**Kick-off: compact pneumatic slide table cylinder**

Builders of small pick-and-place stations need a short, straight feed or lift that bolts in as one unit, with no separate guide to buy and align. We will add one to our range: an air cylinder with its own guided table. We plan 15,000 a year on our own lines, and can tool up for it.

**Work**
- Stroke 25 mm, +1/0, at 50 to 500 mm/s.
- At 0.5 MPa, lift 5.5 kg in line with the thrust at up to 100 mm/s, pushing or pulling.
- Carry 3.28 N m in pitch or yaw and 3.45 N m in roll, anywhere in the stroke.
- Stop itself at both ends from 0.05 J, its own moving parts included.
- Run on filtered air at 0.15 to 0.7 MPa; proof pressure 1.2 MPa. Valve, throttles and dump valve belong to the machine.
- Work indoors at 5 to 60 °C, in any attitude.

**Room**
- Slides stand side by side at 30 mm pitch.
- Retracted: at most 90 mm long and 60 mm high, without the sensor lead.
- At most 350 g.

**What it must fit**
- Machine plates on either side: three M5 threads at three corners of a 40 x 27 mm rectangle, which also pass M4 bolts.
- Plates below: four M4 on 35 x 17 mm. Plates behind: four M4, 6 mm deep, on 25 x 17 mm.
- Air: two M5 ports, 25 mm apart, between the rear threads, and the same pair on each side, 10 mm from the rear. The customer chooses which to use.
- Tools on the table: four M4 on its front, 16 mm across and 26 mm high, centred on the thrust; four M4 on top, 16 mm across and 30 mm along.
- Our 4 mm round cylinder switches. One must report "table in" to a 24 V DC input.

## Design

**From 55 N to a bore**

The lift sets the cylinder. 5.5 kg of payload and about 0.12 kg of moving parts weigh 55 N. A 12 mm piston gives 0.5 MPa x 113 mm² = 57 N, which leaves less than 2 N for seal friction. A 16 mm piston on a 6 mm rod gives 0.5 x 201 = 100.5 N out and 0.5 x 173 = 86.4 N in. The load is then 55 % of the thrust when pushing and 64 % when pulling. I take 16 mm. At 0.7 MPa the structure sees 140.7 N out and 120.9 N in.

**Guide above the cylinder**

A size 9 miniature ball guide has a 20 mm wide carriage. Beside a 16 mm bore that makes 36 mm before any wall, and the pitch is 30 mm. So the guide goes on top of the cylinder. The body is 25 mm thick, the rail sits 36 mm above its bottom, and an L-shaped table reaches down in front to the rod. The whole is 52.5 mm high.

The rail is fixed to the body and the carriage to the table, so a load on the table's front stays 60 mm from the carriage's centre through the stroke. The 3.28 N m then equals 55 N at that face. I use the long carriage, 39.9 mm over its caps. With 25.5 mm of travel it needs 65.4 mm of the 67 mm rail. Its listed static moments, about 18.6 and 19.6 N m, are over five times what is asked.

In roll, the rail pulls on its screws with 3.45 N m / 4.5 mm = 767 N. Three M3 screws at 20 mm pitch hold it. At mid-stroke only the middle one lies under the carriage's steel block, and the whole 767 N on its 5 mm² is about 150 MPa, where even class 8.8 steel yields at 640 MPa. At 1 N m each screw clamps with 1.7 kN, so the rail stays seated.

**Only one thing may steer**

A rod bush and a piston wear ring would be a second guide, fighting the first unless everything lined up. I leave them out. The rod runs in a 6.6 mm hole, and piston and magnet holder are 15.4 mm in diameter. That is 0.3 mm of room all round, and only the seals slide on the body.

The guide must then aim the piston well. Rail and carriage are each pressed against a shoulder on one side, with 0.1 mm of play on the other, while their screws are tightened. Threading the rod straight into the table would force it off its axis. Instead two M5 nuts clamp the table's leg through an 8 mm hole, where the inner nut's 7.4 mm neck can shift 0.3 mm each way before tightening. The inner nut runs home on the rod's shoulder and sets the 4 mm gap between leg and body. Its two seats are held parallel within 0.02 mm.

**Length, stops and air**

From the front, the body holds a 10.5 mm wall, 25.5 mm of travel, a 2 mm bumper, the 8 mm magnet holder, the 10 mm piston, 2.5 mm of air space, the 6 mm cover, and 2.5 mm for circlip and rim: 67 mm. The table's leg and gap add 14 mm.

The bore is blind, so the front needs no second cover or joint. The rod seal folds into a closed groove in the front wall. At the rear, an O-ring seals the cover and a 17 mm circlip holds it against 1.2 x 201 = 241 N at proof pressure.

Both bumpers are TPU of 95 Shore A. The front one grips the rod and the rear one snaps into the cover. Slots in their noses let air under them, so that a seated piston starts with nearly its whole area. With the table in, the inner nut stands 1 mm off the body, and the rear bumper must compress less than that.

The upper ports feed the rear chamber through a 2 mm hole drilled down from under the rail. The lower ports must reach the front chamber, so a 4.2 mm drilling runs forward under the bore to a 2 mm riser. It passes through the corner that the three-bolt side pattern leaves free. A pressed 3 mm steel ball shuts the outer end of each 2 mm hole. At 500 mm/s the air moves at 201 x 500 / 3.14 = 32 m/s in those holes, which is modest.

**Making 15,000 a year**

The body is a length of extruded 6063-T6. The die gives the four switch grooves and the guide channel; the rail's seat in it is then milled to size. The body is also bored, honed and anodised. The thinnest bore wall under pressure, 1.4 mm between a switch groove and the ring under the feed hole, sees 1.2 x 8.5 / 1.4 = 7 MPa at proof.

The table is milled from slices of an extruded angle in the same alloy. The rod is turned from 303 stainless steel and ground. Piston, magnet holder and cover are small 6061-T6 turnings. The nuts are cold formed in C10C steel, the bumpers injection moulded, and a nitrile washer in front of the magnet is die cut. Guide, seals, magnet, circlip, balls, plugs, screws and switch are bought.

**Sensing and lead**

A 15 x 8 x 2 mm ring magnet rides in front of the piston. The reed switch is clamped in a groove, centred on the magnet with the table in. Its lead leaves at the rear and never moves. The other grooves are free for more switches.

**Putting it together**

The balls and the rod seal go in first. Holder, washer, magnet, piston and front bumper are built on the rod and pushed in from the rear, with a thimble over the rod's thread. Cover and circlip follow, then plugs in the four side ports; a customer can move these to the rear ports.

The rail is screwed down before the carriage is run on, because the carriage would cover the middle screw. The inner nut goes on with the rod drawn out, then the table, its four screws and the front nut. The front nut is nipped with the table in, where the seals centre the rod, then tightened to 2 N m with the table out, which brings spanner flats on the rod clear of the body. For new seals, the table and both nuts come off and the pack leaves by the rear.

**Check against the memo**

- Stroke: missed at 0.7 MPa. It is 25.5 mm between unloaded bumpers, in the middle of the tolerance. At 0.7 MPa I estimate that the rear one gives about 0.5 mm, which uses up the upper half before the front one gives at all. The front bumper must be thicker, to shorten the travel, and the rear one stiffer; both have to be worked out for 25 to 26 mm, hot and cold, and may make the stops harder.
- 5.5 kg lift: met in force both ways, 100.5 and 86.4 N against 55 N.
- 50 to 500 mm/s: to be tested, mainly for smooth running at the slow end.
- Moments: met for guide and screws. Under full pitch I estimate that the piston uses 0.19 mm of float, which is all that anodising would leave of 0.2 mm, and the rod's hole would have no more room. Both therefore have 0.3 mm, of which about 0.1 mm stays free. Rubbing is still to be tested, and both seals bridge wider gaps. This is the price of having no wear ring, and the seal makers must still confirm those gaps at 1.2 MPa.
- 0.05 J stops: to be tested. The full lift at 100 mm/s brings 0.5 x 5.62 x 0.1² = 0.028 J. At 500 mm/s, 0.05 J allows 0.4 kg in all, so about 0.28 kg of tool. Impact and thrust together have to be worked out for the rear bumper, which must be stiffened if they use up the nut's gap.
- 5 to 60 °C: to be tested. The rear bumper softens when hot, and I estimate 0.9 mm of compression at 70 °C against the nut's 1 mm.
- Any attitude: met. Air drives both ways, the guide carries from every side, and nothing inside relies on gravity.
- 0.15 to 0.7 MPa: to be tested at the bottom, where thrust is 30 N out and 26 N in, before friction.
- 1.2 MPa proof: to be tested. The rear M4 holes end only 0.45 mm from the side ports' threads. Both are held within 0.05 mm of their place from the rear face, which leaves 0.35 mm less the thread's own tolerance.
- Room: met, 81 x 52.5 x 25 mm.
- 350 g: met, at most about 280 g: body 115 g, moving parts 120 g, rail 25 g, all else under 20 g.
- Mounting, tool and port patterns: met, with two limits. Screws in the rear top pair may enter 6 mm at most, as the carriage lies below. M4 side bolts bear on about 13 mm², and 2.5 N m (3.1 kN) gives 240 MPa there, so the aluminium will bed in. They may be tightened to 1.5 N m at most, which gives 144 MPa; M5 screws in the threads are the better fixing.
- Switch: fits its groove; a single clean signal is to be tested.
- 15,000 a year: the processes suit it, but capacity isn't shown. Machining and assembly times have to be set against our lines' hours.

Nothing in the slide holds a lifted load once the machine vents the air. The machine builder must provide for that, with a lock or counterweight that works without air, and our instructions demand it in these words: "A lifted load drops when the air is vented. Fit a lock or counterweight that holds it without air."

Open point, not yet in the model that follows, which holds up its release:
- stroke under pressure

design.py (build123d, millimetres) builds the pieces and their assembly, and ends with product, the parts list, where each made piece names the folder of its shop programs. Its other words: bodies: what moves as one, the first standing still; joins: how the copies of a body hold; joints: a tree, each at 0 in the pose drawn; flexible: thin and springy; stops: copies that meet at the end of a range; cables: drawn only; order: each copy with the way it comes from, and how far; show: about six seconds of the product at work; stands: false if it is held, hung or bolted down; mounted: what a wall, door or bench holds; in_place: wound, tied or threaded where it sits; carries: the load of its use; yearly: how many are made in a year; spec: the ratings, loads, sizes and flows of such a product; drives: what moves each axis; tools: tool points with their payload; tolerances: datums, sizes and fits that matter, by piece.

FILE: design.py
"""Compact pneumatic slide, 16 mm bore, 25 mm stroke: an air cylinder and a miniature ball guide under one L-shaped table."""

import math

from build123d import *

# The slide's own frame: x from the body's front face to the rear, z from its bottom edge to the table, y across.

# Ratings
BORE_D = 16
ROD_D = 6
STROKE = 25
TRAVEL = STROKE + 0.5  # the middle of the stroke's tolerance, +1/0
RATED_BAR, MAX_BAR, PROOF_BAR = 5, 7, 12
MAX_SPEED = 500
PAYLOAD_KG = 5.5  # lifted along the rod's axis, at up to 100 mm/s
TIPPING_NM, ROLLING_NM = 3.28, 3.45  # allowed moments: pitch or yaw, and roll

# Threads and drills
PITCH = {1.6: 0.35, 2: 0.4, 3: 0.5, 4: 0.7, 5: 0.8}  # ISO metric coarse
DRILL_POINT = 140
MOUTH = 0.3  # chamfer on a hole's mouth, on the radius
RUN_OUT, FLAT_RUN_OUT = 1.6, 1.5  # pitches drilled past a blind thread; less for a bottoming tap in a flat-floored hole

# Body section
BODY_L, BODY_W, BODY_H = 67, 25, 42.5
AXIS_Z = 18.5
CORNER_R, BODY_EDGE = 0.4, 0.2
CHANNEL_W, CHANNEL_Z = 22, 37.5
SEAT_Z = 36  # seat of a 9 mm miniature rail
DATUM_PLAY = 0.1  # rail and block lie against their +y shoulders, which square the guide to the bore, and have this room on the other side
SLOT_PITCH, SLOT_MOUTH = 14, 3.4
SLOT_D, SLOT_Y = 4.3, 9.8  # C-slot for 4 mm round cylinder switches, its inside
LINE_W, LINE_DEPTH = 0.8, 0.3  # V line along the bore's axis

# Body mounting holes
MOUNT_M, MOUNT_X, MOUNT_PITCH, MOUNT_ROWS = 5, 5, 40, 27
MOUNT_CBORE_D, MOUNT_CBORE_DEPTH, MOUNT_EDGE = 7.5, 4.5, 0.2
MOUNT_CORE_D, MOUNT_MOUTH = 4.3, 0.05  # M4 through bolts pass the threads' core; the countersink only clears the tap's crest and leaves their heads a seat
FIX_M, FIX_DEPTH, FIX_ACROSS = 4, 6, 17  # threads of the bottom and the rear
FOOT_X, FOOT_PITCH = 12, 35

# Air ports, M5 x 0.8, and their drillings
PORT_M, PORT_ROWS, PORT_FROM_REAR, PORT_DEPTH = 5, 25, 10, 6
PORT_WALL_BAND = 0.05  # side ports and the floors of the rear threads are each held so close to the rear face
PLUG_SUNK = 0.5
PLUG_L, SIDE_PORT_DEPTH = 5, 6.8
CROSS_D = 2.5
GALLERY_D, GALLERY_END = 4.2, 11.5
FEED_D = 2
BALL_D, BALL_SEAT_D, BALL_SEAT_DEPTH = 3, 2.95, 3.2
BALL_SPOT_D, BALL_SPOT_DEPTH = 4, 0.5

# Cylinder
FRONT_WALL = 10.5
FLOAT = 0.3  # room all round rod and piston: the ball guide alone steers them, and only their seals touch the body
GLAND_X, GLAND_D, GLAND_W = 6, 9, 2.5  # groove of a 6 x 9 x 2 U-cup
COVER_SEAT_D = 17
BORE_MOUTH_D, BORE_LEAD_ANGLE = 17.3, 15  # cone from the circlip's groove into the bore: wider than the fitted seals, and the cover's inner stop
FEED_RING_D, FEED_RING_W, FEED_RING_ANGLE = 17, 2.4, 30  # ramped ring under the feed hole, so that the piston seal goes in clear of its edge
CLIP_GROOVE_D, CLIP_GROOVE_W, CLIP_RIM = 17.8, 1.1, 1.5  # DIN 472, 17 x 1
CLIP_T, CLIP_LUG, CLIP_B, CLIP_HOLE, CLIP_GAP = 1, 3.9, 2.1, 1.7, 4.4

# Table
TABLE_L, TABLE_W, TABLE_TOP, TABLE_FOOT = 80, 24, 52.5, 0.5
LEG_T, TOP_T, LEG_GAP = 10, 9, 4
KNEE_R, TABLE_EDGE = 2, 0.4
RECESS_D, RECESS_DEPTH, RECESS_EDGE = 21, 6, 0.5
LEG_HOLE_D, LEG_HOLE_EDGE = 8, 0.5  # the inner nut's neck floats in it until the nuts are tightened
# Tooling threads: 10 deep in the front; on top 9 deep, but 6.5 in the rear pair over the guide, where a screw may enter 6 at most
TOOL_M, TOOL_ACROSS, TOOL_X, TOOL_PITCH, TOOL_ROWS = 4, 16, 14, 30, 26
POCKET_R, POCKET_STOP_PLAY = 3.5, 0.1  # the pocket's front end stops the carriage under its screw holes

# Miniature ball guide, size 9, with the long block
RAIL_L, RAIL_W, RAIL_H, RAIL_WAIST, RAIL_EDGE = BODY_L, 9, 6.5, 7.4, 0.3
RAIL_TRACK = (2.9, 3.8, 4.4, 5.2)  # heights of the ball track's four edges
RAIL_HOLES, RAIL_END, RAIL_PITCH, RAIL_HOLE_D, RAIL_CBORE_D, RAIL_CBORE_DEPTH = 3, 13, 20, 3.5, 6, 3.5
GUIDE_H, GUIDE_GAP, GUIDE_PLAY = 10, 2, 0.05
BLOCK_X, BLOCK_L, BLOCK_W, BLOCK_EDGE = 46, 29.9, 20, 0.2
BLOCK_ALONG, BLOCK_ACROSS, BLOCK_THREAD = 16, 15, 3
CAP_L, CAP_W, CAP_H, WIPER_T, WIPER_INSET = 5, 19.4, 7.6, 1, 0.3
CAP_SCREW_M, CAP_SCREW_L, CAP_SCREW_HEAD, CAP_SCREW_HEAD_T, CAP_SCREW_THREAD = 1.6, 6, 2.8, 0.8, 2.5
CAP_SCREW_PITCH, CAP_SCREW_Z, CAP_SCREW_PLAY, OIL_HOLE_D, OIL_HOLE_Z = 14, 6.5, 0.2, 1, 8
GUIDE_M, GUIDE_CLEAR_D, GUIDE_CBORE_D, GUIDE_CBORE_DEPTH = 3, 3.4, 6, 3.1
RAIL_SCREW_L, BLOCK_SCREW_L = 8, 6
RAIL_THREAD = 6

# Rod and nuts
NOSE_M, NUT_AF, FRONT_NUT_T, INNER_NUT_T, NUT_BEVEL = 5, 14, 5, 3, 30
NECK_D, NECK_L = 7.4, 3  # lengthens the inner nut's thread into the table's leg
NUT_SEAT_BAND = 0.01  # the inner nut's two seats aim the rod down the bore, so they are held parallel
RELIEF_D, RELIEF_W = 3.9, 1.5
TAIL_M, TAIL_THREAD, TAIL_ENGAGED = 4, 7.5, 6
ROD_EDGE, TIP_EDGE = 0.3, 0.6
SHOULDER_D, ROD_LEAD = 5.7, 0.8  # the inner nut's seat, and the long chamfer behind it that opens the rod seal's lip
FLATS_AF, FLATS_AT, FLATS_L = 5, 1, 3  # spanner flats behind the shoulder, which stop short of the rod seal
FLATS_RAMP = 30  # lifts the seal's lip out of the flats when the rod goes in

# Piston pack and back cover
EDGE = 0.3
HOLDER_L, HOLDER_BORE_D = 8, 4.3
SOCKET_D, SOCKET_DEPTH = 6.1, 2.5
MAGNET_D, MAGNET_BORE, MAGNET_T, MAGNET_EDGE, SPIGOT_PLAY = 15, 8, 2, 0.2, 0.15
WASHER_D, WASHER_T, WASHER_SQUEEZE = 14, 1.5, 0.3
LAND_D, LAND_H = 10.5, 1  # only this land of the holder squeezes the washer, so that its rim stays clear of the bore
PISTON_L, PISTON_THREAD = 10, 7.1
PISTON_GROOVE_D, PISTON_GROOVE_W, PISTON_GROOVE_AT = 10, 2.6, 3  # groove of a 16 x 10 x 2.2 piston seal
KEY_HOLE_D, KEY_HOLE_DEPTH, KEY_HOLE_PITCH = 2, 2.5, 12  # for a pin spanner
COVER_L, COVER_FLANGE_T, COVER_PLAY, COVER_FLANGE_EDGE = 6, 0.6, 0.1, 0.1
ORING_BORE, ORING_CORD = 13, 1.5
ORING_GROOVE_D, ORING_GROOVE_W, ORING_GROOVE_AT = 13.6, 2, 1.3
CUP_D, CUP_DEPTH, CUP_GROOVE_D, CUP_GROOVE_W = 9, 2, 9.9, 1  # catches the rear bumper's bead
FRONT_BUMPER_D, FRONT_BUMPER_T, FRONT_BUMPER_GRIP = 11, 2, 0.2
REAR_BUMPER_D, REAR_BUMPER_BORE = 8.9, 4
BEAD_D, BEAD_T, BEAD_LEAD = 9.7, 0.9, 0.4
BUMPER_NOSE, BUMPER_DRAFT = 0.6, 1
VENTS, VENT_W, VENT_DEPTH = 3, 1.2, 0.5  # let the air under a seated bumper, so that the whole piston starts the stroke
ROD_SEAL_H, ROD_SEAL_LIP = 2, 0.15
PISTON_SEAL_W, PISTON_SEAL_WAIST, PISTON_SEAL_BEAD, PISTON_SEAL_SQUEEZE = 2.2, 1.2, 1.6, 0.2

# Reed switch and its lead
SWITCH_L, SWITCH_D, SWITCH_RIB_W, SWITCH_RIB_H = 24, 4, 2.9, 2.3
SWITCH_SCREW_M, SWITCH_SCREW_L, SWITCH_SCREW_AT, SWITCH_SCREW_TIP = 2, 4, 2.5, 1.5
LAMP_L, LAMP_W, LAMP_DEPTH, LAMP_AT = 3, 1.5, 0.2, 17
CABLE_D = 2.6
COIL_X, COIL_Z, COIL_R = 83.5, 3.5, 10
SLEEVE_D, SLEEVE_WALL, SLEEVE_FROM, SLEEVE_ARC = 4.8, 0.5, -62, 85
TIE_ANGLE, TIE_W, TIE_T, TIE_HEAD = 58, 2.5, 1, (5, 4.7, 3.6)

# Places that follow from the sizes
MOUNT_HOLES = [(MOUNT_X, AXIS_Z - MOUNT_ROWS / 2), (MOUNT_X, AXIS_Z + MOUNT_ROWS / 2), (MOUNT_X + MOUNT_PITCH, AXIS_Z + MOUNT_ROWS / 2)]
PORT_X = BODY_L - PORT_FROM_REAR
IN_PORT_Z, OUT_PORT_Z = AXIS_Z - PORT_ROWS / 2, AXIS_Z + PORT_ROWS / 2
FOOT_HOLES = [(FOOT_X + k * FOOT_PITCH, side * FIX_ACROSS / 2) for k in (0, 1) for side in (-1, 1)]
REAR_HOLES = [(side * FIX_ACROSS / 2, z) for z in (IN_PORT_Z, OUT_PORT_Z) for side in (-1, 1)]
SLOTS = [(a * SLOT_Y, AXIS_Z + b * SLOT_PITCH / 2) for a in (-1, 1) for b in (-1, 1)]
BORE_DEPTH = BODY_L - FRONT_WALL
ROD_HOLE_D = ROD_D + 2 * FLOAT
PISTON_D = HOLDER_D = BORE_D - 2 * FLOAT
RAIL_XS = [RAIL_END + k * RAIL_PITCH for k in range(RAIL_HOLES)]
DATUM_Y = -DATUM_PLAY / 2  # the middle of the rail's seat and of the block's pocket
SEAT_W, POCKET_W = RAIL_W + DATUM_PLAY, BLOCK_W + DATUM_PLAY
TABLE_X = -LEG_GAP - LEG_T
TABLE_UNDER = TABLE_TOP - TOP_T
POCKET_X = BLOCK_X - BLOCK_L / 2 - CAP_L - POCKET_STOP_PLAY - TABLE_X
POCKET_Z = SEAT_Z + GUIDE_H
BLOCK_HOLES = [(a * BLOCK_ALONG / 2, b * BLOCK_ACROSS / 2) for a in (-1, 1) for b in (-1, 1)]
TOP_HOLES = [(TOOL_X + k * TOOL_PITCH, side * TOOL_ACROSS / 2) for k in (0, 1) for side in (-1, 1)]
LEG_HOLES = [(a * TOOL_ACROSS / 2, AXIS_Z + b * TOOL_ROWS / 2) for b in (-1, 1) for a in (-1, 1)]
HOLDER_X = FRONT_WALL + TRAVEL + FRONT_BUMPER_T
SPIGOT_D, SPIGOT_L = MAGNET_BORE - SPIGOT_PLAY, MAGNET_T + WASHER_T - WASHER_SQUEEZE
HOLDER_FLANGE_T = HOLDER_L - SPIGOT_L - LAND_H
PISTON_X = HOLDER_X + HOLDER_L
CLIP_X = BODY_L - CLIP_RIM - CLIP_T  # the air holds cover and circlip against the groove's outer flank
COVER_X = CLIP_X - COVER_L
REAR_BUMPER_T = COVER_X + CUP_DEPTH - PISTON_X - PISTON_L
ROD_X = TABLE_X + RECESS_DEPTH - FRONT_NUT_T
SHOULDER_X = INNER_NUT_T - LEG_GAP  # the inner nut, run home on the shoulder, sets the table's gap
NOSE_L = SHOULDER_X - ROD_X
TAIL_L = HOLDER_L - SOCKET_DEPTH + TAIL_ENGAGED
ROD_L = PISTON_X + TAIL_ENGAGED - ROD_X
BALL_DEPTH = BALL_SEAT_DEPTH + (BALL_SEAT_D - FEED_D) / 2 / math.tan(math.radians(DRILL_POINT / 2)) - math.sqrt(BALL_D**2 - FEED_D**2) / 2
CAP_SCREW_YS = (-CAP_SCREW_PITCH / 2, CAP_SCREW_PITCH / 2)
SWITCH_X = PISTON_X - MAGNET_T / 2 - SWITCH_L / 2  # centred on the magnet when the table is in
SWITCH_Z = AXIS_Z + SLOT_PITCH / 2
SWITCH_Y = SLOT_Y + math.sqrt(SLOT_D**2 - SLOT_MOUTH**2) / 2 - math.sqrt(SWITCH_D**2 - SLOT_MOUTH**2) / 2  # lifted against the slot's lips
SWITCH_SCREW_Y = SLOT_Y - math.sqrt(SLOT_D**2 - SWITCH_SCREW_TIP**2) / 2 + SWITCH_SCREW_L

UP = (Align.CENTER, Align.CENTER, Align.MIN)
DOWN = (Align.CENTER, Align.CENTER, Align.MAX)


def tap_drill(m):
    return round(m - PITCH[m], 2)


def drill_depth(m, thread_depth, flat=False):
    """Full-diameter depth of the drilled hole under a blind thread."""
    return round(thread_depth + FLAT_RUN_OUT * PITCH[m], 2) if flat else round(thread_depth + RUN_OUT * PITCH[m], 1)


def ramp(from_d, to_d, angle=BORE_LEAD_ANGLE):
    """Length of a cone between two diameters."""
    return abs(to_d - from_d) / 2 / math.tan(math.radians(angle))


def point_length(d, angle=DRILL_POINT):
    return d / 2 / math.tan(math.radians(angle / 2))


def drilled(d, depth, flat=False):
    """Feature: a blind hole at the current locations, with the drill's point."""
    Cylinder(d / 2, depth, align=DOWN, mode=Mode.SUBTRACT)
    if not flat:
        with Locations((0, 0, -depth)):
            Cone(0, d / 2, point_length(d), align=DOWN, mode=Mode.SUBTRACT)


def chamfered(d, size=MOUTH):
    """Feature: a 45 degree chamfer on the mouth of a hole."""
    Cone(d / 2, d / 2 + size, size, align=DOWN, mode=Mode.SUBTRACT)


def tapped(m, depth, through=False, flat=False):
    """Feature: a tapped hole, drawn at its major diameter."""
    drilled(m, depth, flat=True)
    chamfered(m)
    if not through:
        drilled(tap_drill(m), drill_depth(m, depth, flat), flat)


def on_faces(normal, points):
    """Locations at the points, each looking out along the normal."""
    return Locations(*[Plane(point, z_dir=normal) for point in points])


def half_section(points):
    """The sketch of a round piece from its (radius, height) corners."""
    with BuildSketch(Plane.XZ) as section:
        Polygon(*points, align=None)
    return section.sketch


def body_section(seat_stock=0.0):
    """The extruded profile, with two sensor slots and a V line on each side and the guide channel on top."""
    with BuildSketch() as section:
        Rectangle(BODY_W, BODY_H, align=(Align.CENTER, Align.MIN))
        with Locations((0, CHANNEL_Z)):
            Rectangle(CHANNEL_W, BODY_H, align=(Align.CENTER, Align.MIN), mode=Mode.SUBTRACT)
        with Locations((0, AXIS_Z)):
            with GridLocations(2 * SLOT_Y, SLOT_PITCH, 2, 2):
                Circle(SLOT_D / 2, mode=Mode.SUBTRACT)
            with GridLocations(BODY_W, SLOT_PITCH, 2, 2):
                Rectangle(BODY_W - 2 * SLOT_Y, SLOT_MOUTH, mode=Mode.SUBTRACT)
        fillet([v for v in section.vertices() if abs(v.X) > BODY_W / 2 - 0.01 or v.Y > CHANNEL_Z - 0.01], CORNER_R)
        with Locations((-BODY_W / 2, AXIS_Z), (BODY_W / 2, AXIS_Z)):
            Polygon((-LINE_DEPTH, 0), (0, -LINE_W / 2), (LINE_DEPTH, 0), (0, LINE_W / 2), align=None, mode=Mode.SUBTRACT)
        with Locations((DATUM_Y, SEAT_Z + seat_stock)):
            Rectangle(SEAT_W - 2 * seat_stock, BODY_H, align=(Align.CENTER, Align.MIN), mode=Mode.SUBTRACT)
        if not seat_stock:
            chamfer([v for v in section.vertices() if abs(v.X - DATUM_Y) < SEAT_W / 2 + 0.01 and v.Y > SEAT_Z + 0.01], MOUTH)
    return section.sketch


def bore_outline(bore_d=BORE_D):
    """The bore's wall as (diameter, depth from the rear): rim, lead-in cone, the O-ring's land, the feed hole's ring and the piston's track."""
    mouth, near, far = CLIP_RIM + CLIP_GROOVE_W, PORT_FROM_REAR - FEED_RING_W / 2, PORT_FROM_REAR + FEED_RING_W / 2
    return [(COVER_SEAT_D + 2 * MOUTH, 0), (COVER_SEAT_D, MOUTH), (COVER_SEAT_D, CLIP_RIM), (BORE_MOUTH_D, mouth), (bore_d, mouth + ramp(BORE_MOUTH_D, bore_d)),
            (bore_d, near - ramp(bore_d, FEED_RING_D, FEED_RING_ANGLE)), (FEED_RING_D, near), (FEED_RING_D, far), (bore_d, far + ramp(FEED_RING_D, bore_d)), (bore_d, BORE_DEPTH)]


def make_body():
    with BuildPart() as body:
        # A length of the profile, its ends and the sensor slots' mouths bevelled
        Box(BODY_L, BODY_W, BODY_H, align=(Align.MIN, Align.CENTER, Align.MIN))
        chamfer([edge for face in body.faces().filter_by(Axis.X) for edge in face.edges()], BODY_EDGE)
        extrude(Plane.YZ * body_section(), amount=BODY_L, dir=(1, 0, 0), mode=Mode.INTERSECT)
        for way, x in ((-1, 0), (1, BODY_L)):
            with on_faces((way, 0, 0), [(x, y, z) for y, z in SLOTS]):
                chamfered(SLOT_D, BODY_EDGE)

        # Blind bore from the rear, honed to Ra 0.4, with the circlip's groove
        wall = [(BODY_L - depth, AXIS_Z + d / 2) for d, depth in bore_outline()]
        revolve(half_section([(BODY_L, AXIS_Z), *wall, (FRONT_WALL, AXIS_Z)]), Axis((0, 0, AXIS_Z), (1, 0, 0)), mode=Mode.SUBTRACT)
        with on_faces((1, 0, 0), [(BODY_L, 0, AXIS_Z)]):
            with Locations((0, 0, -CLIP_RIM)):
                drilled(CLIP_GROOVE_D, CLIP_GROOVE_W, flat=True)
            with Locations((0, 0, -BORE_DEPTH)):
                chamfered(ROD_HOLE_D)

        # Rod hole and seal groove in the front wall
        with on_faces((-1, 0, 0), [(0, 0, AXIS_Z)]):
            drilled(ROD_HOLE_D, FRONT_WALL, flat=True)
            chamfered(ROD_HOLE_D)
            with Locations((0, 0, -GLAND_X)):
                drilled(GLAND_D, GLAND_W, flat=True)

        # Rear face: the two open ports, and mounting threads whose flat floors stop short of the side ports
        with on_faces((1, 0, 0), [(BODY_L, y, z) for y, z in REAR_HOLES]):
            tapped(FIX_M, FIX_DEPTH, flat=True)
        with on_faces((1, 0, 0), [(BODY_L, 0, OUT_PORT_Z)]):
            tapped(PORT_M, PORT_DEPTH)
            drilled(CROSS_D, PORT_FROM_REAR)
        with on_faces((1, 0, 0), [(BODY_L, 0, IN_PORT_Z)]):
            tapped(PORT_M, PORT_DEPTH, through=True)
            drilled(GALLERY_D, BODY_L - GALLERY_END)

        # Sides: counterbored through threads, and side ports joined by cross drillings
        for side in (-1, 1):
            with on_faces((0, side, 0), [(x, side * BODY_W / 2, z) for x, z in MOUNT_HOLES]):
                drilled(MOUNT_CBORE_D, MOUNT_CBORE_DEPTH, flat=True)
                chamfered(MOUNT_CBORE_D, MOUNT_EDGE)
                with Locations((0, 0, -MOUNT_CBORE_DEPTH)):
                    drilled(MOUNT_M, BODY_W / 2, flat=True)
                    chamfered(MOUNT_M, MOUNT_MOUTH)
            with on_faces((0, side, 0), [(PORT_X, side * BODY_W / 2, z) for z in (IN_PORT_Z, OUT_PORT_Z)]):
                tapped(PORT_M, SIDE_PORT_DEPTH)
                drilled(CROSS_D, BODY_W / 2, flat=True)

        # Bottom threads and rail threads
        with on_faces((0, 0, -1), [(x, y, 0) for x, y in FOOT_HOLES]):
            tapped(FIX_M, FIX_DEPTH)
        with Locations(*[(x, 0, SEAT_Z) for x in RAIL_XS]):
            tapped(GUIDE_M, RAIL_THREAD)

        # Riser into the front chamber and feed hole into the rear one, each shut by a pressed ball
        for normal, mouth in (((0, 0, -1), (FOOT_X, 0, 0)), ((0, 0, 1), (PORT_X, 0, SEAT_Z))):
            with on_faces(normal, [mouth]):
                drilled(FEED_D, abs(AXIS_Z - mouth[2]) - BORE_D / 2 + 1, flat=True)
                drilled(BALL_SEAT_D, BALL_SEAT_DEPTH)
                drilled(BALL_SPOT_D, BALL_SPOT_DEPTH, flat=True)
                with Locations((0, 0, -BALL_SPOT_DEPTH)):
                    chamfered(BALL_SEAT_D)
    return body.part


def make_table():
    with BuildPart() as table:
        with BuildSketch(Plane.XZ) as section:
            Polygon((0, TABLE_FOOT), (LEG_T, TABLE_FOOT), (LEG_T, TABLE_UNDER), (TABLE_L, TABLE_UNDER), (TABLE_L, TABLE_TOP), (0, TABLE_TOP), align=None)
            fillet(section.vertices().sort_by_distance((LEG_T, TABLE_UNDER, 0))[0], KNEE_R)
        extrude(amount=TABLE_W / 2, both=True)
        chamfer([edge for face in table.faces().filter_by(Axis.Y) for edge in face.edges()], TABLE_EDGE)

        # Pocket for the ball block, open to the rear and chamfered all round; its front corners run on past the carriage's stop
        with BuildSketch(Plane.XY.offset(POCKET_Z)), Locations((POCKET_X, DATUM_Y)):
            Rectangle(TABLE_L, POCKET_W, align=(Align.MIN, Align.CENTER))
            with GridLocations(0, POCKET_W - 2 * POCKET_R, 1, 2):
                Circle(POCKET_R)
        extrude(amount=-TOP_T, mode=Mode.SUBTRACT)
        inside = table.edges(Select.LAST).filter_by(lambda e: abs(e.center().Y - DATUM_Y) < POCKET_W / 2 + 0.01)
        chamfer([e for e in inside if e.center().Z < TABLE_UNDER + 0.01 or e.center().X > TABLE_L - 0.01], MOUTH)

        # Top: block screws and tooling threads
        with Locations(*[(BLOCK_X - TABLE_X + x, y, TABLE_TOP) for x, y in BLOCK_HOLES]):
            CounterBoreHole(GUIDE_CLEAR_D / 2, GUIDE_CBORE_D / 2, GUIDE_CBORE_DEPTH, TOP_T)
            chamfered(GUIDE_CBORE_D)
        with Locations(*[(x, y, TABLE_TOP) for x, y in TOP_HOLES]):
            tapped(TOOL_M, TOP_T, through=True)

        # Front: recess of the rod nut and tooling threads
        with on_faces((-1, 0, 0), [(0, 0, AXIS_Z)]):
            CounterBoreHole(LEG_HOLE_D / 2, RECESS_D / 2, RECESS_DEPTH, LEG_T)
            chamfered(RECESS_D, RECESS_EDGE)
        with on_faces((-1, 0, 0), [(0, y, z) for y, z in LEG_HOLES]):
            tapped(TOOL_M, LEG_T, through=True)

        # Back of the short leg: lead-in for the inner nut's neck, and the threads' chamfers
        with on_faces((1, 0, 0), [(LEG_T, 0, AXIS_Z)]):
            chamfered(LEG_HOLE_D, LEG_HOLE_EDGE)
        with on_faces((1, 0, 0), [(LEG_T, y, z) for y, z in LEG_HOLES]):
            chamfered(TOOL_M)
    return table.part


def make_piston_rod():
    r, nose, tail, shoulder = ROD_D / 2, NOSE_M / 2, TAIL_M / 2, ROD_L - TAIL_L
    with BuildPart() as rod:
        revolve(half_section([
            (0, 0), (nose - TIP_EDGE, 0), (nose, TIP_EDGE), (nose, NOSE_L), (SHOULDER_D / 2, NOSE_L), (r, NOSE_L + ROD_LEAD),
            (r, shoulder - ROD_EDGE), (r - ROD_EDGE, shoulder), (tail, shoulder), (tail, ROD_L - TIP_EDGE), (tail - TIP_EDGE, ROD_L), (0, ROD_L)]), Axis.Z)
        # Thread relief
        revolve(half_section([(RELIEF_D / 2, NOSE_L - RELIEF_W), (r, NOSE_L - RELIEF_W), (r, NOSE_L), (RELIEF_D / 2, NOSE_L)]), Axis.Z, mode=Mode.SUBTRACT)
        # Spanner flats
        flat, start, end = FLATS_AF / 2, NOSE_L + FLATS_AT, NOSE_L + FLATS_AT + FLATS_L
        with BuildSketch(Plane.XZ):
            Polygon((flat, start), (ROD_D, start), (ROD_D, end + ramp(FLATS_AF, 2 * ROD_D, FLATS_RAMP)), (flat, end), align=None)
            mirror(about=Plane.YZ)
        extrude(amount=r, both=True, mode=Mode.SUBTRACT)
    return rod.part


def nut_outline(thickness, neck=0):
    """A rod nut's half section over its corners, bevelled on both faces; the neck, if it has one, comes first."""
    flat, corner, top = NUT_AF / 2, NUT_AF / math.sqrt(3), neck + thickness
    bevel = (corner - flat) * math.tan(math.radians(NUT_BEVEL))
    stem = [(NECK_D / 2 - EDGE, 0), (NECK_D / 2, EDGE), (NECK_D / 2, neck)] if neck else []
    return [*stem, (flat, neck), (corner, neck + bevel), (corner, top - bevel), (flat, top)]


def rod_nut(thickness, neck=0, seats=False):
    """A nut that seats on the rod's shoulder is countersunk there only to its thread's major diameter."""
    r, top = NOSE_M / 2, neck + thickness
    back = [(r, top)] if seats else [(r + MOUTH, top), (r, top - MOUTH)]
    with BuildPart() as nut:
        revolve(half_section([(r, MOUTH), (r + MOUTH, 0), *nut_outline(thickness, neck), *back]), Axis.Z)
        with BuildSketch():
            RegularPolygon(NUT_AF / 2, 6, major_radius=False)
        extrude(amount=top, mode=Mode.INTERSECT)
    return nut.part


def make_front_nut():
    return rod_nut(FRONT_NUT_T)


def make_inner_nut():
    return rod_nut(INNER_NUT_T, NECK_L, seats=True)


def make_magnet_holder():
    with BuildPart() as holder:
        Cylinder(HOLDER_D / 2, HOLDER_FLANGE_T, align=UP)
        chamfer(holder.edges().filter_by(GeomType.CIRCLE), EDGE)
        Cylinder(LAND_D / 2, HOLDER_FLANGE_T + LAND_H, align=UP)
        chamfer(holder.edges().sort_by(Axis.Z)[-1], EDGE)
        Cylinder(SPIGOT_D / 2, HOLDER_L, align=UP)
        chamfer(holder.edges().sort_by(Axis.Z)[-1], EDGE)
        with on_faces((0, 0, -1), [(0, 0, 0)]):
            CounterBoreHole(HOLDER_BORE_D / 2, SOCKET_D / 2, SOCKET_DEPTH, HOLDER_L)
            chamfered(SOCKET_D)
    return holder.part


def seal_groove(root_d, width, at):
    return half_section([(root_d / 2, at), (BORE_D / 2, at), (BORE_D / 2, at + width), (root_d / 2, at + width)])


def make_piston():
    with BuildPart() as piston:
        Cylinder(PISTON_D / 2, PISTON_L, align=UP)
        chamfer(piston.edges().filter_by(GeomType.CIRCLE), EDGE)
        revolve(seal_groove(PISTON_GROOVE_D, PISTON_GROOVE_W, PISTON_GROOVE_AT), Axis.Z, mode=Mode.SUBTRACT)
        with on_faces((0, 0, -1), [(0, 0, 0)]):
            tapped(TAIL_M, PISTON_THREAD)  # blind, so that no air passes along the rod
        with Locations((0, 0, PISTON_L)), PolarLocations(KEY_HOLE_PITCH / 2, 2):
            drilled(KEY_HOLE_D, KEY_HOLE_DEPTH)
    return piston.part


def cover_outline():
    """The cover's outside from its inner face: pilot in the bore, cone in the bore's lead-in, then the flange."""
    pilot, flange, step = (BORE_D - COVER_PLAY) / 2, (COVER_SEAT_D - COVER_PLAY) / 2, COVER_L - COVER_FLANGE_T
    return [(pilot - EDGE, 0), (pilot, EDGE), (pilot, step - ramp(BORE_D, COVER_SEAT_D)), (flange, step), (flange, COVER_L - COVER_FLANGE_EDGE), (flange - COVER_FLANGE_EDGE, COVER_L)]


def make_back_cover():
    with BuildPart() as cover:
        revolve(half_section([(0, 0), *cover_outline(), (0, COVER_L)]), Axis.Z)
        revolve(seal_groove(ORING_GROOVE_D, ORING_GROOVE_W, ORING_GROOVE_AT), Axis.Z, mode=Mode.SUBTRACT)
        with on_faces((0, 0, -1), [(0, 0, 0)]):
            drilled(CUP_D, CUP_DEPTH, flat=True)
            chamfered(CUP_D)
            with Locations((0, 0, CUP_GROOVE_W - CUP_DEPTH)):
                drilled(CUP_GROOVE_D, CUP_GROOVE_W, flat=True)
    return cover.part


def bumper(outer_d, bore_d, thickness, bead=False):
    """A ring that strikes with its bevelled and vented nose at z = 0 and is seated at its back."""
    r, draft = outer_d / 2, thickness * math.tan(math.radians(BUMPER_DRAFT))
    back = [(r, thickness)]
    if bead:
        back = [(r, thickness - BEAD_T), (BEAD_D / 2, thickness - BEAD_T), (BEAD_D / 2, thickness - BEAD_LEAD), (BEAD_D / 2 - BEAD_LEAD, thickness)]
    with BuildPart() as ring:
        revolve(half_section([(bore_d / 2 + draft, 0), (r - draft - BUMPER_NOSE, 0), (r - draft, BUMPER_NOSE), *back, (bore_d / 2, thickness)]), Axis.Z)
        with PolarLocations(0, VENTS):
            Box(r, VENT_W, VENT_DEPTH, align=(Align.MIN, Align.CENTER, Align.MIN), mode=Mode.SUBTRACT)
    return ring.part


def make_front_bumper():
    return bumper(FRONT_BUMPER_D, ROD_D - 2 * FRONT_BUMPER_GRIP, FRONT_BUMPER_T)


def make_rear_bumper():
    return bumper(REAR_BUMPER_D, REAR_BUMPER_BORE, REAR_BUMPER_T, bead=True)


def make_magnet_washer():
    with BuildPart() as washer:
        Cylinder(WASHER_D / 2, WASHER_T, align=UP)
        Hole(MAGNET_BORE / 2)
    return washer.part


# Bought parts

def make_ring_magnet():
    with BuildPart() as magnet:
        Cylinder(MAGNET_D / 2, MAGNET_T, align=UP)
        Hole(MAGNET_BORE / 2)
        fillet(magnet.edges().filter_by(GeomType.CIRCLE), MAGNET_EDGE)
    return magnet.part


def make_rod_seal():
    """U-cup with its lips toward the pressure, drawn free."""
    inner, outer, h = ROD_D / 2, GLAND_D / 2, ROD_SEAL_H
    middle, w = (inner + outer) / 2, outer - inner
    with BuildPart() as seal:
        revolve(half_section([
            (inner + 0.1 * w, 0), (outer - 0.1 * w, 0), (outer + ROD_SEAL_LIP, 0.85 * h), (outer - 0.05 * w, h), (middle + 0.2 * w, h),
            (middle, 0.5 * h), (middle - 0.2 * w, h), (inner + 0.05 * w, h), (inner - ROD_SEAL_LIP, 0.85 * h)]), Axis.Z)
    return seal.part


def make_piston_seal():
    """Two-way compact seal: two sealing beads on a waist, drawn free."""
    inner, outer = PISTON_GROOVE_D / 2 - PISTON_SEAL_SQUEEZE, BORE_D / 2 + PISTON_SEAL_SQUEEZE
    with BuildPart() as seal:
        with BuildSketch(Plane.XZ):
            with Locations((inner + PISTON_SEAL_BEAD / 2, 0), (outer - PISTON_SEAL_BEAD / 2, 0)):
                SlotOverall(PISTON_SEAL_W, PISTON_SEAL_BEAD, rotation=90)
            with Locations(((inner + outer) / 2, 0)):
                Rectangle(outer - inner - PISTON_SEAL_BEAD, PISTON_SEAL_WAIST)
        revolve(axis=Axis.Z)
    return seal.part


def make_cover_o_ring():
    with BuildPart() as ring:
        Torus((ORING_BORE + ORING_CORD) / 2, ORING_CORD / 2)
    return ring.part


def make_circlip():
    outer = CLIP_GROOVE_D / 2
    reach, across = outer - CLIP_LUG + CLIP_HOLE, CLIP_GAP / 2 + CLIP_HOLE
    turn = math.asin(across / reach)
    with BuildPart() as clip:
        with BuildSketch() as flat:
            Circle(outer + CLIP_B)
            with Locations((0, -0.2 * CLIP_B)):
                Circle(outer - 0.8 * CLIP_B, mode=Mode.SUBTRACT)
            with Locations(Rot(0, 0, math.degrees(turn))), Locations((-CLIP_GAP / 4, -outer)):
                Rectangle(2 * CLIP_HOLE + CLIP_GAP / 2, 2 * CLIP_LUG)
            mirror(about=Plane.YZ)
            Circle(outer, mode=Mode.INTERSECT)
            Rectangle(CLIP_GAP, 2 * outer, align=(Align.CENTER, Align.MAX), mode=Mode.SUBTRACT)
            fillet(flat.vertices(), 0.2 * CLIP_B)
            with Locations(*[(side * across, -reach * math.cos(turn)) for side in (-1, 1)]):
                Circle(CLIP_HOLE / 2, mode=Mode.SUBTRACT)
        extrude(amount=CLIP_T)
    return clip.part


def make_sealing_ball():
    with BuildPart() as ball:
        Sphere(BALL_D / 2)
    return ball.part


def key_socket(across_flats, depth, top):
    with BuildPart() as socket:
        with BuildSketch(Plane.XY.offset(top)):
            RegularPolygon(across_flats / 2, 6, major_radius=False)
        extrude(amount=-depth)
    return socket.part


def set_screw(m, length, key, key_depth):
    """ISO 4026"""
    with BuildPart() as screw:
        Cylinder(m / 2, length, align=DOWN)
        chamfer(screw.edges().sort_by(Axis.Z)[0], 0.12 * m)
        add(key_socket(key, key_depth, 0), mode=Mode.SUBTRACT)
    return screw.part


def cap_screw(length, head_d=5.5, head_h=3, key=2.5, key_depth=1.65):
    """ISO 4762 M3"""
    with BuildPart() as screw:
        Cylinder(head_d / 2, head_h, align=UP)
        chamfer(screw.edges().sort_by(Axis.Z)[-1], 0.1 * GUIDE_M)
        Cylinder(GUIDE_M / 2, length, align=DOWN)
        chamfer(screw.edges().sort_by(Axis.Z)[0], 0.12 * GUIDE_M)
        add(key_socket(key, key_depth, head_h), mode=Mode.SUBTRACT)
    return screw.part


def make_port_plug():
    return set_screw(PORT_M, PLUG_L, key=2.5, key_depth=2)


def make_switch_screw():
    return set_screw(SWITCH_SCREW_M, SWITCH_SCREW_L, key=0.9, key_depth=1.5)


def make_rail_screw():
    return cap_screw(RAIL_SCREW_L)


def make_block_screw():
    return cap_screw(BLOCK_SCREW_L)


def rail_section(play=0.0):
    w, n, top = RAIL_W / 2 + play, RAIL_WAIST / 2 + play, RAIL_H + play
    with BuildSketch(Plane.YZ) as section:
        Polygon((0, 0), (w, 0), *zip((w, n, n, w), RAIL_TRACK), (w, top - RAIL_EDGE), (w - RAIL_EDGE, top), (0, top), align=None)
        mirror(about=Plane.YZ)
    return section.sketch


def make_guide_rail():
    with BuildPart() as rail:
        extrude(rail_section(), amount=RAIL_L, dir=(1, 0, 0))
        with Locations(*[(x, 0, RAIL_H) for x in RAIL_XS]):
            CounterBoreHole(RAIL_HOLE_D / 2, RAIL_CBORE_D / 2, RAIL_CBORE_DEPTH)
    return rail.part


def make_ball_block():
    with BuildPart() as block:
        with Locations((0, 0, GUIDE_GAP)):
            Box(BLOCK_L, BLOCK_W, GUIDE_H - GUIDE_GAP, align=UP)
        chamfer(block.edges().filter_by(Axis.X).group_by(Axis.Z)[-1], BLOCK_EDGE)
        extrude(rail_section(GUIDE_PLAY), amount=BLOCK_L, both=True, mode=Mode.SUBTRACT)
        with Locations(*[(x, y, GUIDE_H) for x, y in BLOCK_HOLES]):
            drilled(GUIDE_M, BLOCK_THREAD, flat=True)
        for end in (-1, 1):
            with on_faces((end, 0, 0), [(end * BLOCK_L / 2, y, CAP_SCREW_Z) for y in CAP_SCREW_YS]):
                drilled(CAP_SCREW_M, CAP_SCREW_THREAD, flat=True)
    return block.part


def make_block_end_cap():
    """Ball return cap with its wiper and an oil hole."""
    with BuildPart() as cap:
        with Locations((0, 0, GUIDE_GAP)):
            Box(CAP_L - WIPER_T, CAP_W, CAP_H, align=(Align.MIN, Align.CENTER, Align.MIN))
            Box(CAP_L, CAP_W - 2 * WIPER_INSET, CAP_H - WIPER_INSET, align=(Align.MIN, Align.CENTER, Align.MIN))
        extrude(rail_section(GUIDE_PLAY), amount=CAP_L, both=True, mode=Mode.SUBTRACT)
        with on_faces((1, 0, 0), [(CAP_L, y, CAP_SCREW_Z) for y in CAP_SCREW_YS]):
            CounterBoreHole((CAP_SCREW_M + CAP_SCREW_PLAY) / 2, (CAP_SCREW_HEAD + CAP_SCREW_PLAY) / 2, WIPER_T)
        with on_faces((1, 0, 0), [(CAP_L, 0, OIL_HOLE_Z)]):
            drilled(OIL_HOLE_D, WIPER_T, flat=True)
    return cap.part


def make_end_cap_screw():
    with BuildPart() as screw:
        Cylinder(CAP_SCREW_HEAD / 2, CAP_SCREW_HEAD_T, align=UP)
        fillet(screw.edges().sort_by(Axis.Z)[-1], CAP_SCREW_HEAD_T / 2)
        Cylinder(CAP_SCREW_M / 2, CAP_SCREW_L, align=DOWN)
        with Locations((0, 0, CAP_SCREW_HEAD_T)), PolarLocations(0, 2, angular_range=180):
            Box(CAP_SCREW_M, CAP_SCREW_M / 4, CAP_SCREW_HEAD_T * 0.75, align=DOWN, mode=Mode.SUBTRACT)
    return screw.part


def make_reed_switch():
    """Along x from its tip; the rib at +z stands in the slot's mouth."""
    with BuildPart() as switch:
        with BuildSketch(Plane.YZ):
            Circle(SWITCH_D / 2)
            Rectangle(SWITCH_RIB_W, SWITCH_RIB_H, align=(Align.CENTER, Align.MIN))
        extrude(amount=SWITCH_L)
        with Locations((SWITCH_SCREW_AT, 0, 0)):
            Hole(SWITCH_SCREW_M / 2)
        with Locations((LAMP_AT, 0, SWITCH_RIB_H)):
            Box(LAMP_L, LAMP_W, LAMP_DEPTH, align=DOWN, mode=Mode.SUBTRACT)
    return switch.part


def make_marker_sleeve():
    with BuildPart() as sleeve:
        with BuildSketch(Plane.XZ), Locations((COIL_R, 0)):
            Circle(SLEEVE_D / 2)
            Circle(SLEEVE_D / 2 - SLEEVE_WALL, mode=Mode.SUBTRACT)
        revolve(axis=Axis.Z, revolution_arc=SLEEVE_ARC)
    return sleeve.part


def make_cable_tie():
    """Drawn closed round two strands that run along y, with its head on top."""
    with BuildPart() as tie:
        with BuildSketch(Plane.XZ):
            SlotCenterToCenter(CABLE_D, CABLE_D + 2 * TIE_T)
            SlotCenterToCenter(CABLE_D, CABLE_D, mode=Mode.SUBTRACT)
        extrude(amount=TIE_W / 2, both=True)
        with BuildSketch(Plane.XY.offset(CABLE_D / 2 + TIE_T / 2)), Locations((-CABLE_D / 2, 0)):
            RectangleRounded(*TIE_HEAD[:2], TIE_T)
        extrude(amount=TIE_HEAD[2])
        with Locations((-CABLE_D / 2, 0, CABLE_D / 2 + TIE_T / 2 + TIE_HEAD[2])):
            Box(2 * TIE_T, TIE_W, TIE_T, align=DOWN, mode=Mode.SUBTRACT)
    return tie.part


LAID = Pos(0, 0, BODY_W / 2) * Rot(-90, 0, 0)
COIL = Pos(COIL_X, COIL_Z, SLEEVE_D / 2)


def on_axis(x):
    return LAID * Pos(x, 0, AXIS_Z) * Rot(0, 90, 0)


def at(x, y, z):
    return [x, z, BODY_W / 2 - y]


def on_coil(turned):
    """A point of the coiled lead, so many degrees on from the tie, and the way the lead runs there. The second half turn is tighter and ends inside the first."""
    a, tie = math.radians(TIE_ANGLE - turned), math.radians(TIE_ANGLE)
    inset = CABLE_D / 2 if turned > 180 else 0
    x, y = COIL_X - inset * math.cos(tie), COIL_Z - inset * math.sin(tie)
    return ["body", [x + (COIL_R - inset) * math.cos(a), y + (COIL_R - inset) * math.sin(a), SLEEVE_D / 2], [math.sin(a), -math.cos(a), 0]]

if __name__ == "__main__":
    ball, plug, end_cap = make_sealing_ball(), make_port_plug(), make_block_end_cap()
    rail_screw, block_screw, end_cap_screw = make_rail_screw(), make_block_screw(), make_end_cap_screw()
    block_ends = [LAID * Pos(BLOCK_X, 0, SEAT_Z) * Rot(0, 0, turn) * Pos(BLOCK_L / 2, 0, 0) for turn in (0, 180)]
    assembly = Compound(children=[
        LAID * make_body(),  # Body-1
        LAID * Pos(FOOT_X, 0, BALL_DEPTH) * ball,  # Sealing ball-1
        LAID * Pos(PORT_X, 0, SEAT_Z - BALL_DEPTH) * ball,  # Sealing ball-2
        *[LAID * Pos(PORT_X, side * (BODY_W / 2 - PLUG_SUNK), z) * Rot(-90 * side, 0, 0) * plug for side in (-1, 1) for z in (IN_PORT_Z, OUT_PORT_Z)],  # Port plug
        on_axis(GLAND_X) * make_rod_seal(),  # Rod seal-1
        on_axis(COVER_X) * make_back_cover(),  # Back cover-1
        on_axis(COVER_X + ORING_GROOVE_AT + ORING_GROOVE_W / 2) * make_cover_o_ring(),  # Cover O-ring-1
        on_axis(PISTON_X + PISTON_L) * make_rear_bumper(),  # Rear bumper-1
        on_axis(CLIP_X) * Rot(0, 0, 90) * make_circlip(),  # Circlip-1
        LAID * Pos(0, 0, SEAT_Z) * make_guide_rail(),  # Guide rail-1
        *[LAID * Pos(x, 0, SEAT_Z + RAIL_H - RAIL_CBORE_DEPTH) * rail_screw for x in RAIL_XS],  # Rail screw
        LAID * Pos(TABLE_X, 0, 0) * make_table(),  # Table-1
        LAID * Pos(BLOCK_X, 0, SEAT_Z) * make_ball_block(),  # Ball block-1
        *[end * end_cap for end in block_ends],  # Block end cap
        *[end * Pos(CAP_L - WIPER_T, y, CAP_SCREW_Z) * Rot(0, 90, 0) * end_cap_screw for end in block_ends for y in CAP_SCREW_YS],  # End cap screw
        *[LAID * Pos(BLOCK_X + x, y, TABLE_TOP - GUIDE_CBORE_DEPTH) * block_screw for x, y in BLOCK_HOLES],  # Block screw
        on_axis(ROD_X) * make_piston_rod(),  # Piston rod-1
        on_axis(ROD_X) * make_front_nut(),  # Front nut-1
        on_axis(SHOULDER_X - INNER_NUT_T - NECK_L) * make_inner_nut(),  # Inner nut-1
        on_axis(HOLDER_X - FRONT_BUMPER_T) * make_front_bumper(),  # Front bumper-1
        on_axis(HOLDER_X) * make_magnet_holder(),  # Magnet holder-1
        on_axis(PISTON_X - SPIGOT_L) * make_magnet_washer(),  # Magnet washer-1
        on_axis(PISTON_X - MAGNET_T) * make_ring_magnet(),  # Ring magnet-1
        on_axis(PISTON_X) * make_piston(),  # Piston-1
        on_axis(PISTON_X + PISTON_GROOVE_AT + PISTON_GROOVE_W / 2) * make_piston_seal(),  # Piston seal-1
        LAID * Pos(SWITCH_X, SWITCH_Y, SWITCH_Z) * Rot(-90, 0, 0) * make_reed_switch(),  # Reed switch-1
        LAID * Pos(SWITCH_X + SWITCH_SCREW_AT, SWITCH_SCREW_Y, SWITCH_Z) * Rot(-90, 0, 0) * make_switch_screw(),  # Switch screw-1
        COIL * Rot(0, 0, SLEEVE_FROM) * make_marker_sleeve(),  # Marker sleeve-1
        COIL * Rot(0, 0, TIE_ANGLE) * Pos(COIL_R - CABLE_D / 2, 0, 0) * make_cable_tie(),  # Cable tie-1
    ])


def thread(male, m, start, end):
    return {"male": male, "d": m, "pitch": PITCH[m], "from": list(start), "to": list(end)}


def copies(name, count):
    return [f"{name}-{k + 1}" for k in range(count)]


def thrust(bar, area=math.pi / 4 * BORE_D**2):
    return round(bar / 10 * area, 1)


GUIDE = f"profile rail and carriage miniature 9, long, {RAIL_L} long, 2.55 kN"
TABLE_AHEAD = 12  # the short leg then passes in front of the rod's tip
CARRIAGE = ["Ball block-1", *copies("Block end cap", 2), *copies("End cap screw", 4)]
FRONT, REAR, TOP, BOTTOM, NEAR, FAR = [-1, 0, 0], [1, 0, 0], [0, 1, 0], [0, -1, 0], [0, 0, 1], [0, 0, -1]

product = {
    "name": "Compact pneumatic slide table cylinder, 16 mm bore, 25 mm stroke",
    "yearly": 15000,
    "pieces": {
        "Body": {"folder": "body", "material": "aluminium 6063-T6", "finish": "matt silver anodised aluminium"},
        "Table": {"folder": "table", "material": "aluminium 6063-T6", "finish": "matt silver anodised aluminium"},
        "Piston rod": {"folder": "piston_rod", "material": "stainless steel 303", "finish": "polished stainless steel", "threads": [
            thread(True, NOSE_M, (0, 0, 0), (0, 0, NOSE_L - RELIEF_W)), thread(True, TAIL_M, (0, 0, ROD_L), (0, 0, ROD_L - TAIL_THREAD))]},
        "Front nut": {"folder": "front_nut", "material": "cold-heading steel C10C", "finish": "nickel", "threads": [thread(False, NOSE_M, (0, 0, 0), (0, 0, FRONT_NUT_T))]},
        "Inner nut": {"folder": "inner_nut", "material": "cold-heading steel C10C", "finish": "nickel", "threads": [thread(False, NOSE_M, (0, 0, 0), (0, 0, NECK_L + INNER_NUT_T))]},
        "Magnet holder": {"folder": "magnet_holder", "material": "aluminium 6061-T6", "finish": "anodised aluminium"},
        "Piston": {"folder": "piston", "material": "aluminium 6061-T6", "finish": "anodised aluminium", "threads": [thread(False, TAIL_M, (0, 0, 0), (0, 0, PISTON_THREAD))]},
        "Back cover": {"folder": "back_cover", "material": "aluminium 6061-T6", "finish": "anodised aluminium"},
        "Front bumper": {"folder": "front_bumper", "material": "TPU", "finish": "#d9b45a plastic"},  # polyurethane of 95 Shore A
        "Rear bumper": {"folder": "rear_bumper", "material": "TPU", "finish": "#d9b45a plastic"},  # polyurethane of 95 Shore A
        "Magnet washer": {"folder": "magnet_washer", "material": "rubber NBR", "finish": "black rubber"},
        "Ring magnet": {"bought": "ring magnet 15 x 8 x 2, magnetised along, neodymium N35", "material": "neodymium magnet", "finish": "nickel", "grams": 1.9},
        "Rod seal": {"bought": "pneumatic rod seal 6 x 9 x 2, NBR U-cup, 12 bar", "material": "rubber NBR", "finish": "black rubber", "grams": 0.07},
        "Piston seal": {"bought": "pneumatic piston seal 16 x 10 x 2.2, NBR, double-acting, 12 bar", "material": "rubber NBR", "finish": "black rubber", "grams": 0.3},
        "Cover O-ring": {"bought": "ORING 13x1.5", "material": "rubber NBR", "finish": "black rubber"},
        "Circlip": {"bought": "bore circlip DIN 472 17 x 1, groove 17.8 x 1.1", "material": "spring steel", "finish": "blackened spring steel", "grams": 0.7, "flexible": True},
        "Sealing ball": {"bought": "BALL 3", "material": "stainless steel 304", "finish": "stainless steel"},
        "Port plug": {"bought": "ISO4026 M5x5", "finish": "zinc steel"},
        "Guide rail": {"bought": GUIDE, "material": "stainless bearing steel", "finish": "ground steel", "grams": 25},
        "Ball block": {"bought": GUIDE, "material": "stainless bearing steel", "finish": "ground steel", "grams": 24.1, "threads": [
            *[thread(False, GUIDE_M, (x, y, GUIDE_H), (x, y, GUIDE_H - BLOCK_THREAD)) for x, y in BLOCK_HOLES],
            *[thread(False, CAP_SCREW_M, (end * BLOCK_L / 2, y, CAP_SCREW_Z), (end * (BLOCK_L / 2 - CAP_SCREW_THREAD), y, CAP_SCREW_Z)) for end in (-1, 1) for y in CAP_SCREW_YS]]},
        "Block end cap": {"bought": GUIDE, "material": "acetal (POM)", "finish": "black plastic", "grams": 0.75},
        "End cap screw": {"bought": GUIDE, "material": "stainless steel 304", "finish": "stainless steel", "grams": 0.1, "threads": [thread(True, CAP_SCREW_M, (0, 0, 0), (0, 0, -CAP_SCREW_L))]},
        "Rail screw": {"bought": "ISO4762 M3x8", "finish": "nickel"},
        "Block screw": {"bought": "ISO4762 M3x6", "finish": "nickel"},
        "Reed switch": {"bought": "cylinder reed switch for 4 mm round slot, two-wire, 24 V DC 50 mA, operates at 5 to 7 mT, with LED and moulded-in lead", "material": "PA6", "finish": "black plastic", "grams": 2,
                        "threads": [thread(False, SWITCH_SCREW_M, (SWITCH_SCREW_AT, 0, SWITCH_RIB_H), (SWITCH_SCREW_AT, 0, -SWITCH_D / 2))]},
        "Switch screw": {"bought": "ISO4026 M2x4", "finish": "zinc steel"},
        "Marker sleeve": {"bought": "wire marker sleeve 4.8 x 15, soft PVC", "material": "PVC", "finish": "#e6dfc6 plastic", "grams": 0.1},
        "Cable tie": {"bought": "miniature nylon tie, 2.5 wide, closed round two strands", "material": "pa66", "finish": "#e2dcc8 plastic", "grams": 0.15},
    },
    "tolerances": {
        "Body": {"general": "ISO 2768-mK", "datums": [[BODY_L / 2, RAIL_W / 3, SEAT_Z], [BODY_L, BODY_W / 2 - 2, AXIS_Z], [BODY_L / 2, RAIL_W / 2, SEAT_Z + 0.5]], "features": [
            *[{"at": [BODY_L - drill_depth(FIX_M, FIX_DEPTH, flat=True), y, z], "place": PORT_WALL_BAND} for y, z in REAR_HOLES],
            *[{"at": [PORT_X - PORT_M / 2, side * (BODY_W - SIDE_PORT_DEPTH) / 2, z], "position": 2 * PORT_WALL_BAND} for side in (-1, 1) for z in (IN_PORT_Z, OUT_PORT_Z)]]},
        "Inner nut": {"general": "ISO 2768-mK", "datums": [[NUT_AF / 2 - 1, 0, NECK_L]], "features": [{"at": [NUT_AF / 2 - 1, 0, NECK_L + INNER_NUT_T], "place": NUT_SEAT_BAND}]},
    },
    "bodies": {
        "body": ["Body-1"],
        "table": ["Table-1", *CARRIAGE, *copies("Block screw", 4), "Piston rod-1", "Front nut-1", "Inner nut-1",
                  "Front bumper-1", "Magnet holder-1", "Magnet washer-1", "Ring magnet-1", "Piston-1", "Piston seal-1"],
    },
    "joins": [
        *[[ball, "Body-1", "press"] for ball in copies("Sealing ball", 2)],  # each hole's mouth is then staked over its ball
        *[[plug, "Body-1", "glue"] for plug in copies("Port plug", 4)],  # screwed in with thread sealant, and can be moved to the rear ports
        *[[name, "Piston rod-1", "glue"] for name in ("Piston-1", "Front nut-1", "Inner nut-1")],  # screwed on with thread locker, which a spanner undoes
        *[[screw, "Body-1", "glue"] for screw in copies("Rail screw", RAIL_HOLES)],  # medium thread locker
        *[[screw, "Ball block-1", "glue"] for screw in copies("Block screw", 4)],  # medium thread locker
        ["Circlip-1", "Body-1", "clamp"],  # springs out against the floor of its groove
        ["Front bumper-1", "Piston rod-1", "press"],
        ["Rear bumper-1", "Back cover-1", "snap"],
    ],
    "joints": [{"name": "stroke", "type": "slide", "on": "body", "moves": "table", "at": at(0, 0, AXIS_Z), "axis": FRONT, "range": [0, TRAVEL]}],
    "stops": [
        {"joint": "stroke", "at": 0, "between": ["Piston-1", "Rear bumper-1"]},
        {"joint": "stroke", "at": TRAVEL, "between": ["Front bumper-1", "Body-1"]},
    ],
    # Rated and peak are the outward thrust; inward, the rod's area leaves 86.4 and 120.9 N
    "drives": [{"joint": "stroke", "by": ["Body-1", "Piston-1"], "rated": thrust(RATED_BAR), "peak": thrust(MAX_BAR), "speed": MAX_SPEED, "brake": False}],
    "tools": [{"on": "Table-1", "at": at(TABLE_X, 0, AXIS_Z), "payload_kg": PAYLOAD_KG}],
    # Air, 1.5 to 7 bar from the machine's 5/2 valve and throttles: the upper rear port extends the table, the lower one retracts it.
    # Stop: the machine's dump valve vents both ports; nothing in the slide then holds a lifted load.
    # Supply rail 24 V DC, 50 mA at most, from the controller's input: the reed switch, closed when the table is in, on its two-core flying lead.
    "cables": [{"d": CABLE_D, "finish": "#b9b8ac plastic", "through": [
        ["body", at(SWITCH_X + SWITCH_L, SWITCH_Y, SWITCH_Z), REAR],
        ["body", at(BODY_L, SWITCH_Y, SWITCH_Z), REAR],
        *[on_coil(turned) for turned in (*range(0, 361, 45), 380)],
    ]}],
    "order": [
        {"put": ["Body-1"]},
        {"put": ["Sealing ball-1"], "from": BOTTOM, "travel": 10},
        {"put": ["Sealing ball-2"], "from": TOP, "travel": 15},
        {"put": ["Rod seal-1"], "from": FRONT, "travel": 15},  # greased and folded into its groove
        {"group": "piston", "steps": [
            {"put": ["Piston-1"]},
            {"put": ["Piston seal-1"], "from": REAR, "travel": 12},
        ]},
        {"group": "pack", "steps": [
            {"put": ["Piston rod-1"]},
            {"put": ["Magnet holder-1"], "from": REAR, "travel": 20},
            {"put": ["Magnet washer-1"], "from": REAR, "travel": 15},
            {"put": ["Ring magnet-1"], "from": REAR, "travel": 15},
            {"put": ["@piston"], "from": REAR, "travel": 12},  # 1.5 N m, pin spanner against the rod's flats
            {"put": ["Front bumper-1"], "from": FRONT, "travel": 55},
        ]},
        {"put": ["@pack"], "from": REAR, "travel": 85},  # with a thimble over the rod's thread
        {"group": "cover", "steps": [
            {"put": ["Back cover-1"]},
            {"put": ["Cover O-ring-1"], "from": FRONT, "travel": 8},
            {"put": ["Rear bumper-1"], "from": FRONT, "travel": 8},
        ]},
        {"put": ["@cover"], "from": REAR, "travel": 15},
        {"put": ["Circlip-1"], "from": REAR, "travel": 8},
        {"put": ["Port plug-1", "Port plug-2"], "from": NEAR, "travel": 10},
        {"put": ["Port plug-3", "Port plug-4"], "from": FAR, "travel": 10},
        {"put": ["Guide rail-1"], "from": TOP, "travel": 15},  # pressed against its shoulder until its screws are tight
        {"put": copies("Rail screw", RAIL_HOLES), "from": TOP, "travel": 20},
        {"put": CARRIAGE, "from": REAR, "travel": 50},  # run on from its transfer rail, as it would cover the middle screw, and parked 10 ahead of its place
        {"put": ["Inner nut-1"], "from": FRONT, "travel": 15},  # run home on the shoulder, with the rod drawn out and held by its flats
        # The table is lowered onto the block and pushed back onto the inner nut; the pocket's stop takes the carriage along
        {"put": ["Table-1"], "path": [[TABLE_AHEAD * v for v in FRONT], [TABLE_TOP * v for v in TOP]]},
        {"put": copies("Block screw", 4), "from": TOP, "travel": 15},  # with the pocket's datum wall pressed against the block
        {"put": ["Front nut-1"], "from": FRONT, "travel": 12},  # nipped with the table in, where the seals centre the rod, then 2 N m against the flats
        {"put": ["Reed switch-1"], "from": REAR, "travel": 40},
        {"put": ["Switch screw-1"], "from": FAR, "travel": 10},
        {"put": ["Marker sleeve-1"], "in_place": "threaded"},
        {"put": ["Cable tie-1"], "in_place": "tied"},
    ],
    "show": [
        {"move": {"stroke": end}, "seconds": seconds} for moving in (0.5, 0.5, 0.25) for end in (TRAVEL, 0) for seconds in (moving, 0.6)
    ],
    "carries": [{"on": ["Table-1"], "newtons": round(9.81 * PAYLOAD_KG), "way": REAR}],
    "stands": False,
    "mounted": ["Body-1"],
    "spec": {
        "grams": 280,
        "volts": 24,
        "mates": [["Body-1", "M5"], ["Body-1", "M4"], ["Table-1", "M4"]],
        "work": [{"drive": "stroke", "by": "fluid", "out": "stroke", "travel": TRAVEL, "newtons": round(9.81 * PAYLOAD_KG), "rated": thrust(RATED_BAR)}],
        "loads": [
            {"in": "Body-1", "bar": PROOF_BAR},
            {"on": "Table-1", "newtons": thrust(MAX_BAR), "way": REAR, "at": at(TABLE_X, 0, AXIS_Z)},
            # The allowed moments about the block, as forces: pitch and yaw at the table's front, roll at the edge of its top
            *[{"on": "Table-1", "newtons": round(1000 * TIPPING_NM / (BLOCK_X - TABLE_X)), "way": way, "at": at(TABLE_X, 0, TABLE_UNDER)} for way in (BOTTOM, FAR)],
            {"on": "Table-1", "newtons": round(1000 * ROLLING_NM / (TABLE_W / 2)), "way": BOTTOM, "at": at(BLOCK_X, TABLE_W / 2, TABLE_TOP)},
        ],
        "flows": [
            {"of": "air", "bar": MAX_BAR, "in": at(BODY_L - 1, 0, OUT_PORT_Z), "out": at(COVER_X - 1, 0, AXIS_Z - BORE_D / 2 + 1.5), "bore": FEED_D - 0.5},
            {"of": "air", "bar": MAX_BAR, "in": at(BODY_L - 1, 0, IN_PORT_Z), "out": at(FRONT_WALL + 1, 0, AXIS_Z + BORE_D / 2 - 1.5), "bore": FEED_D - 0.5},
        ],
    },
}
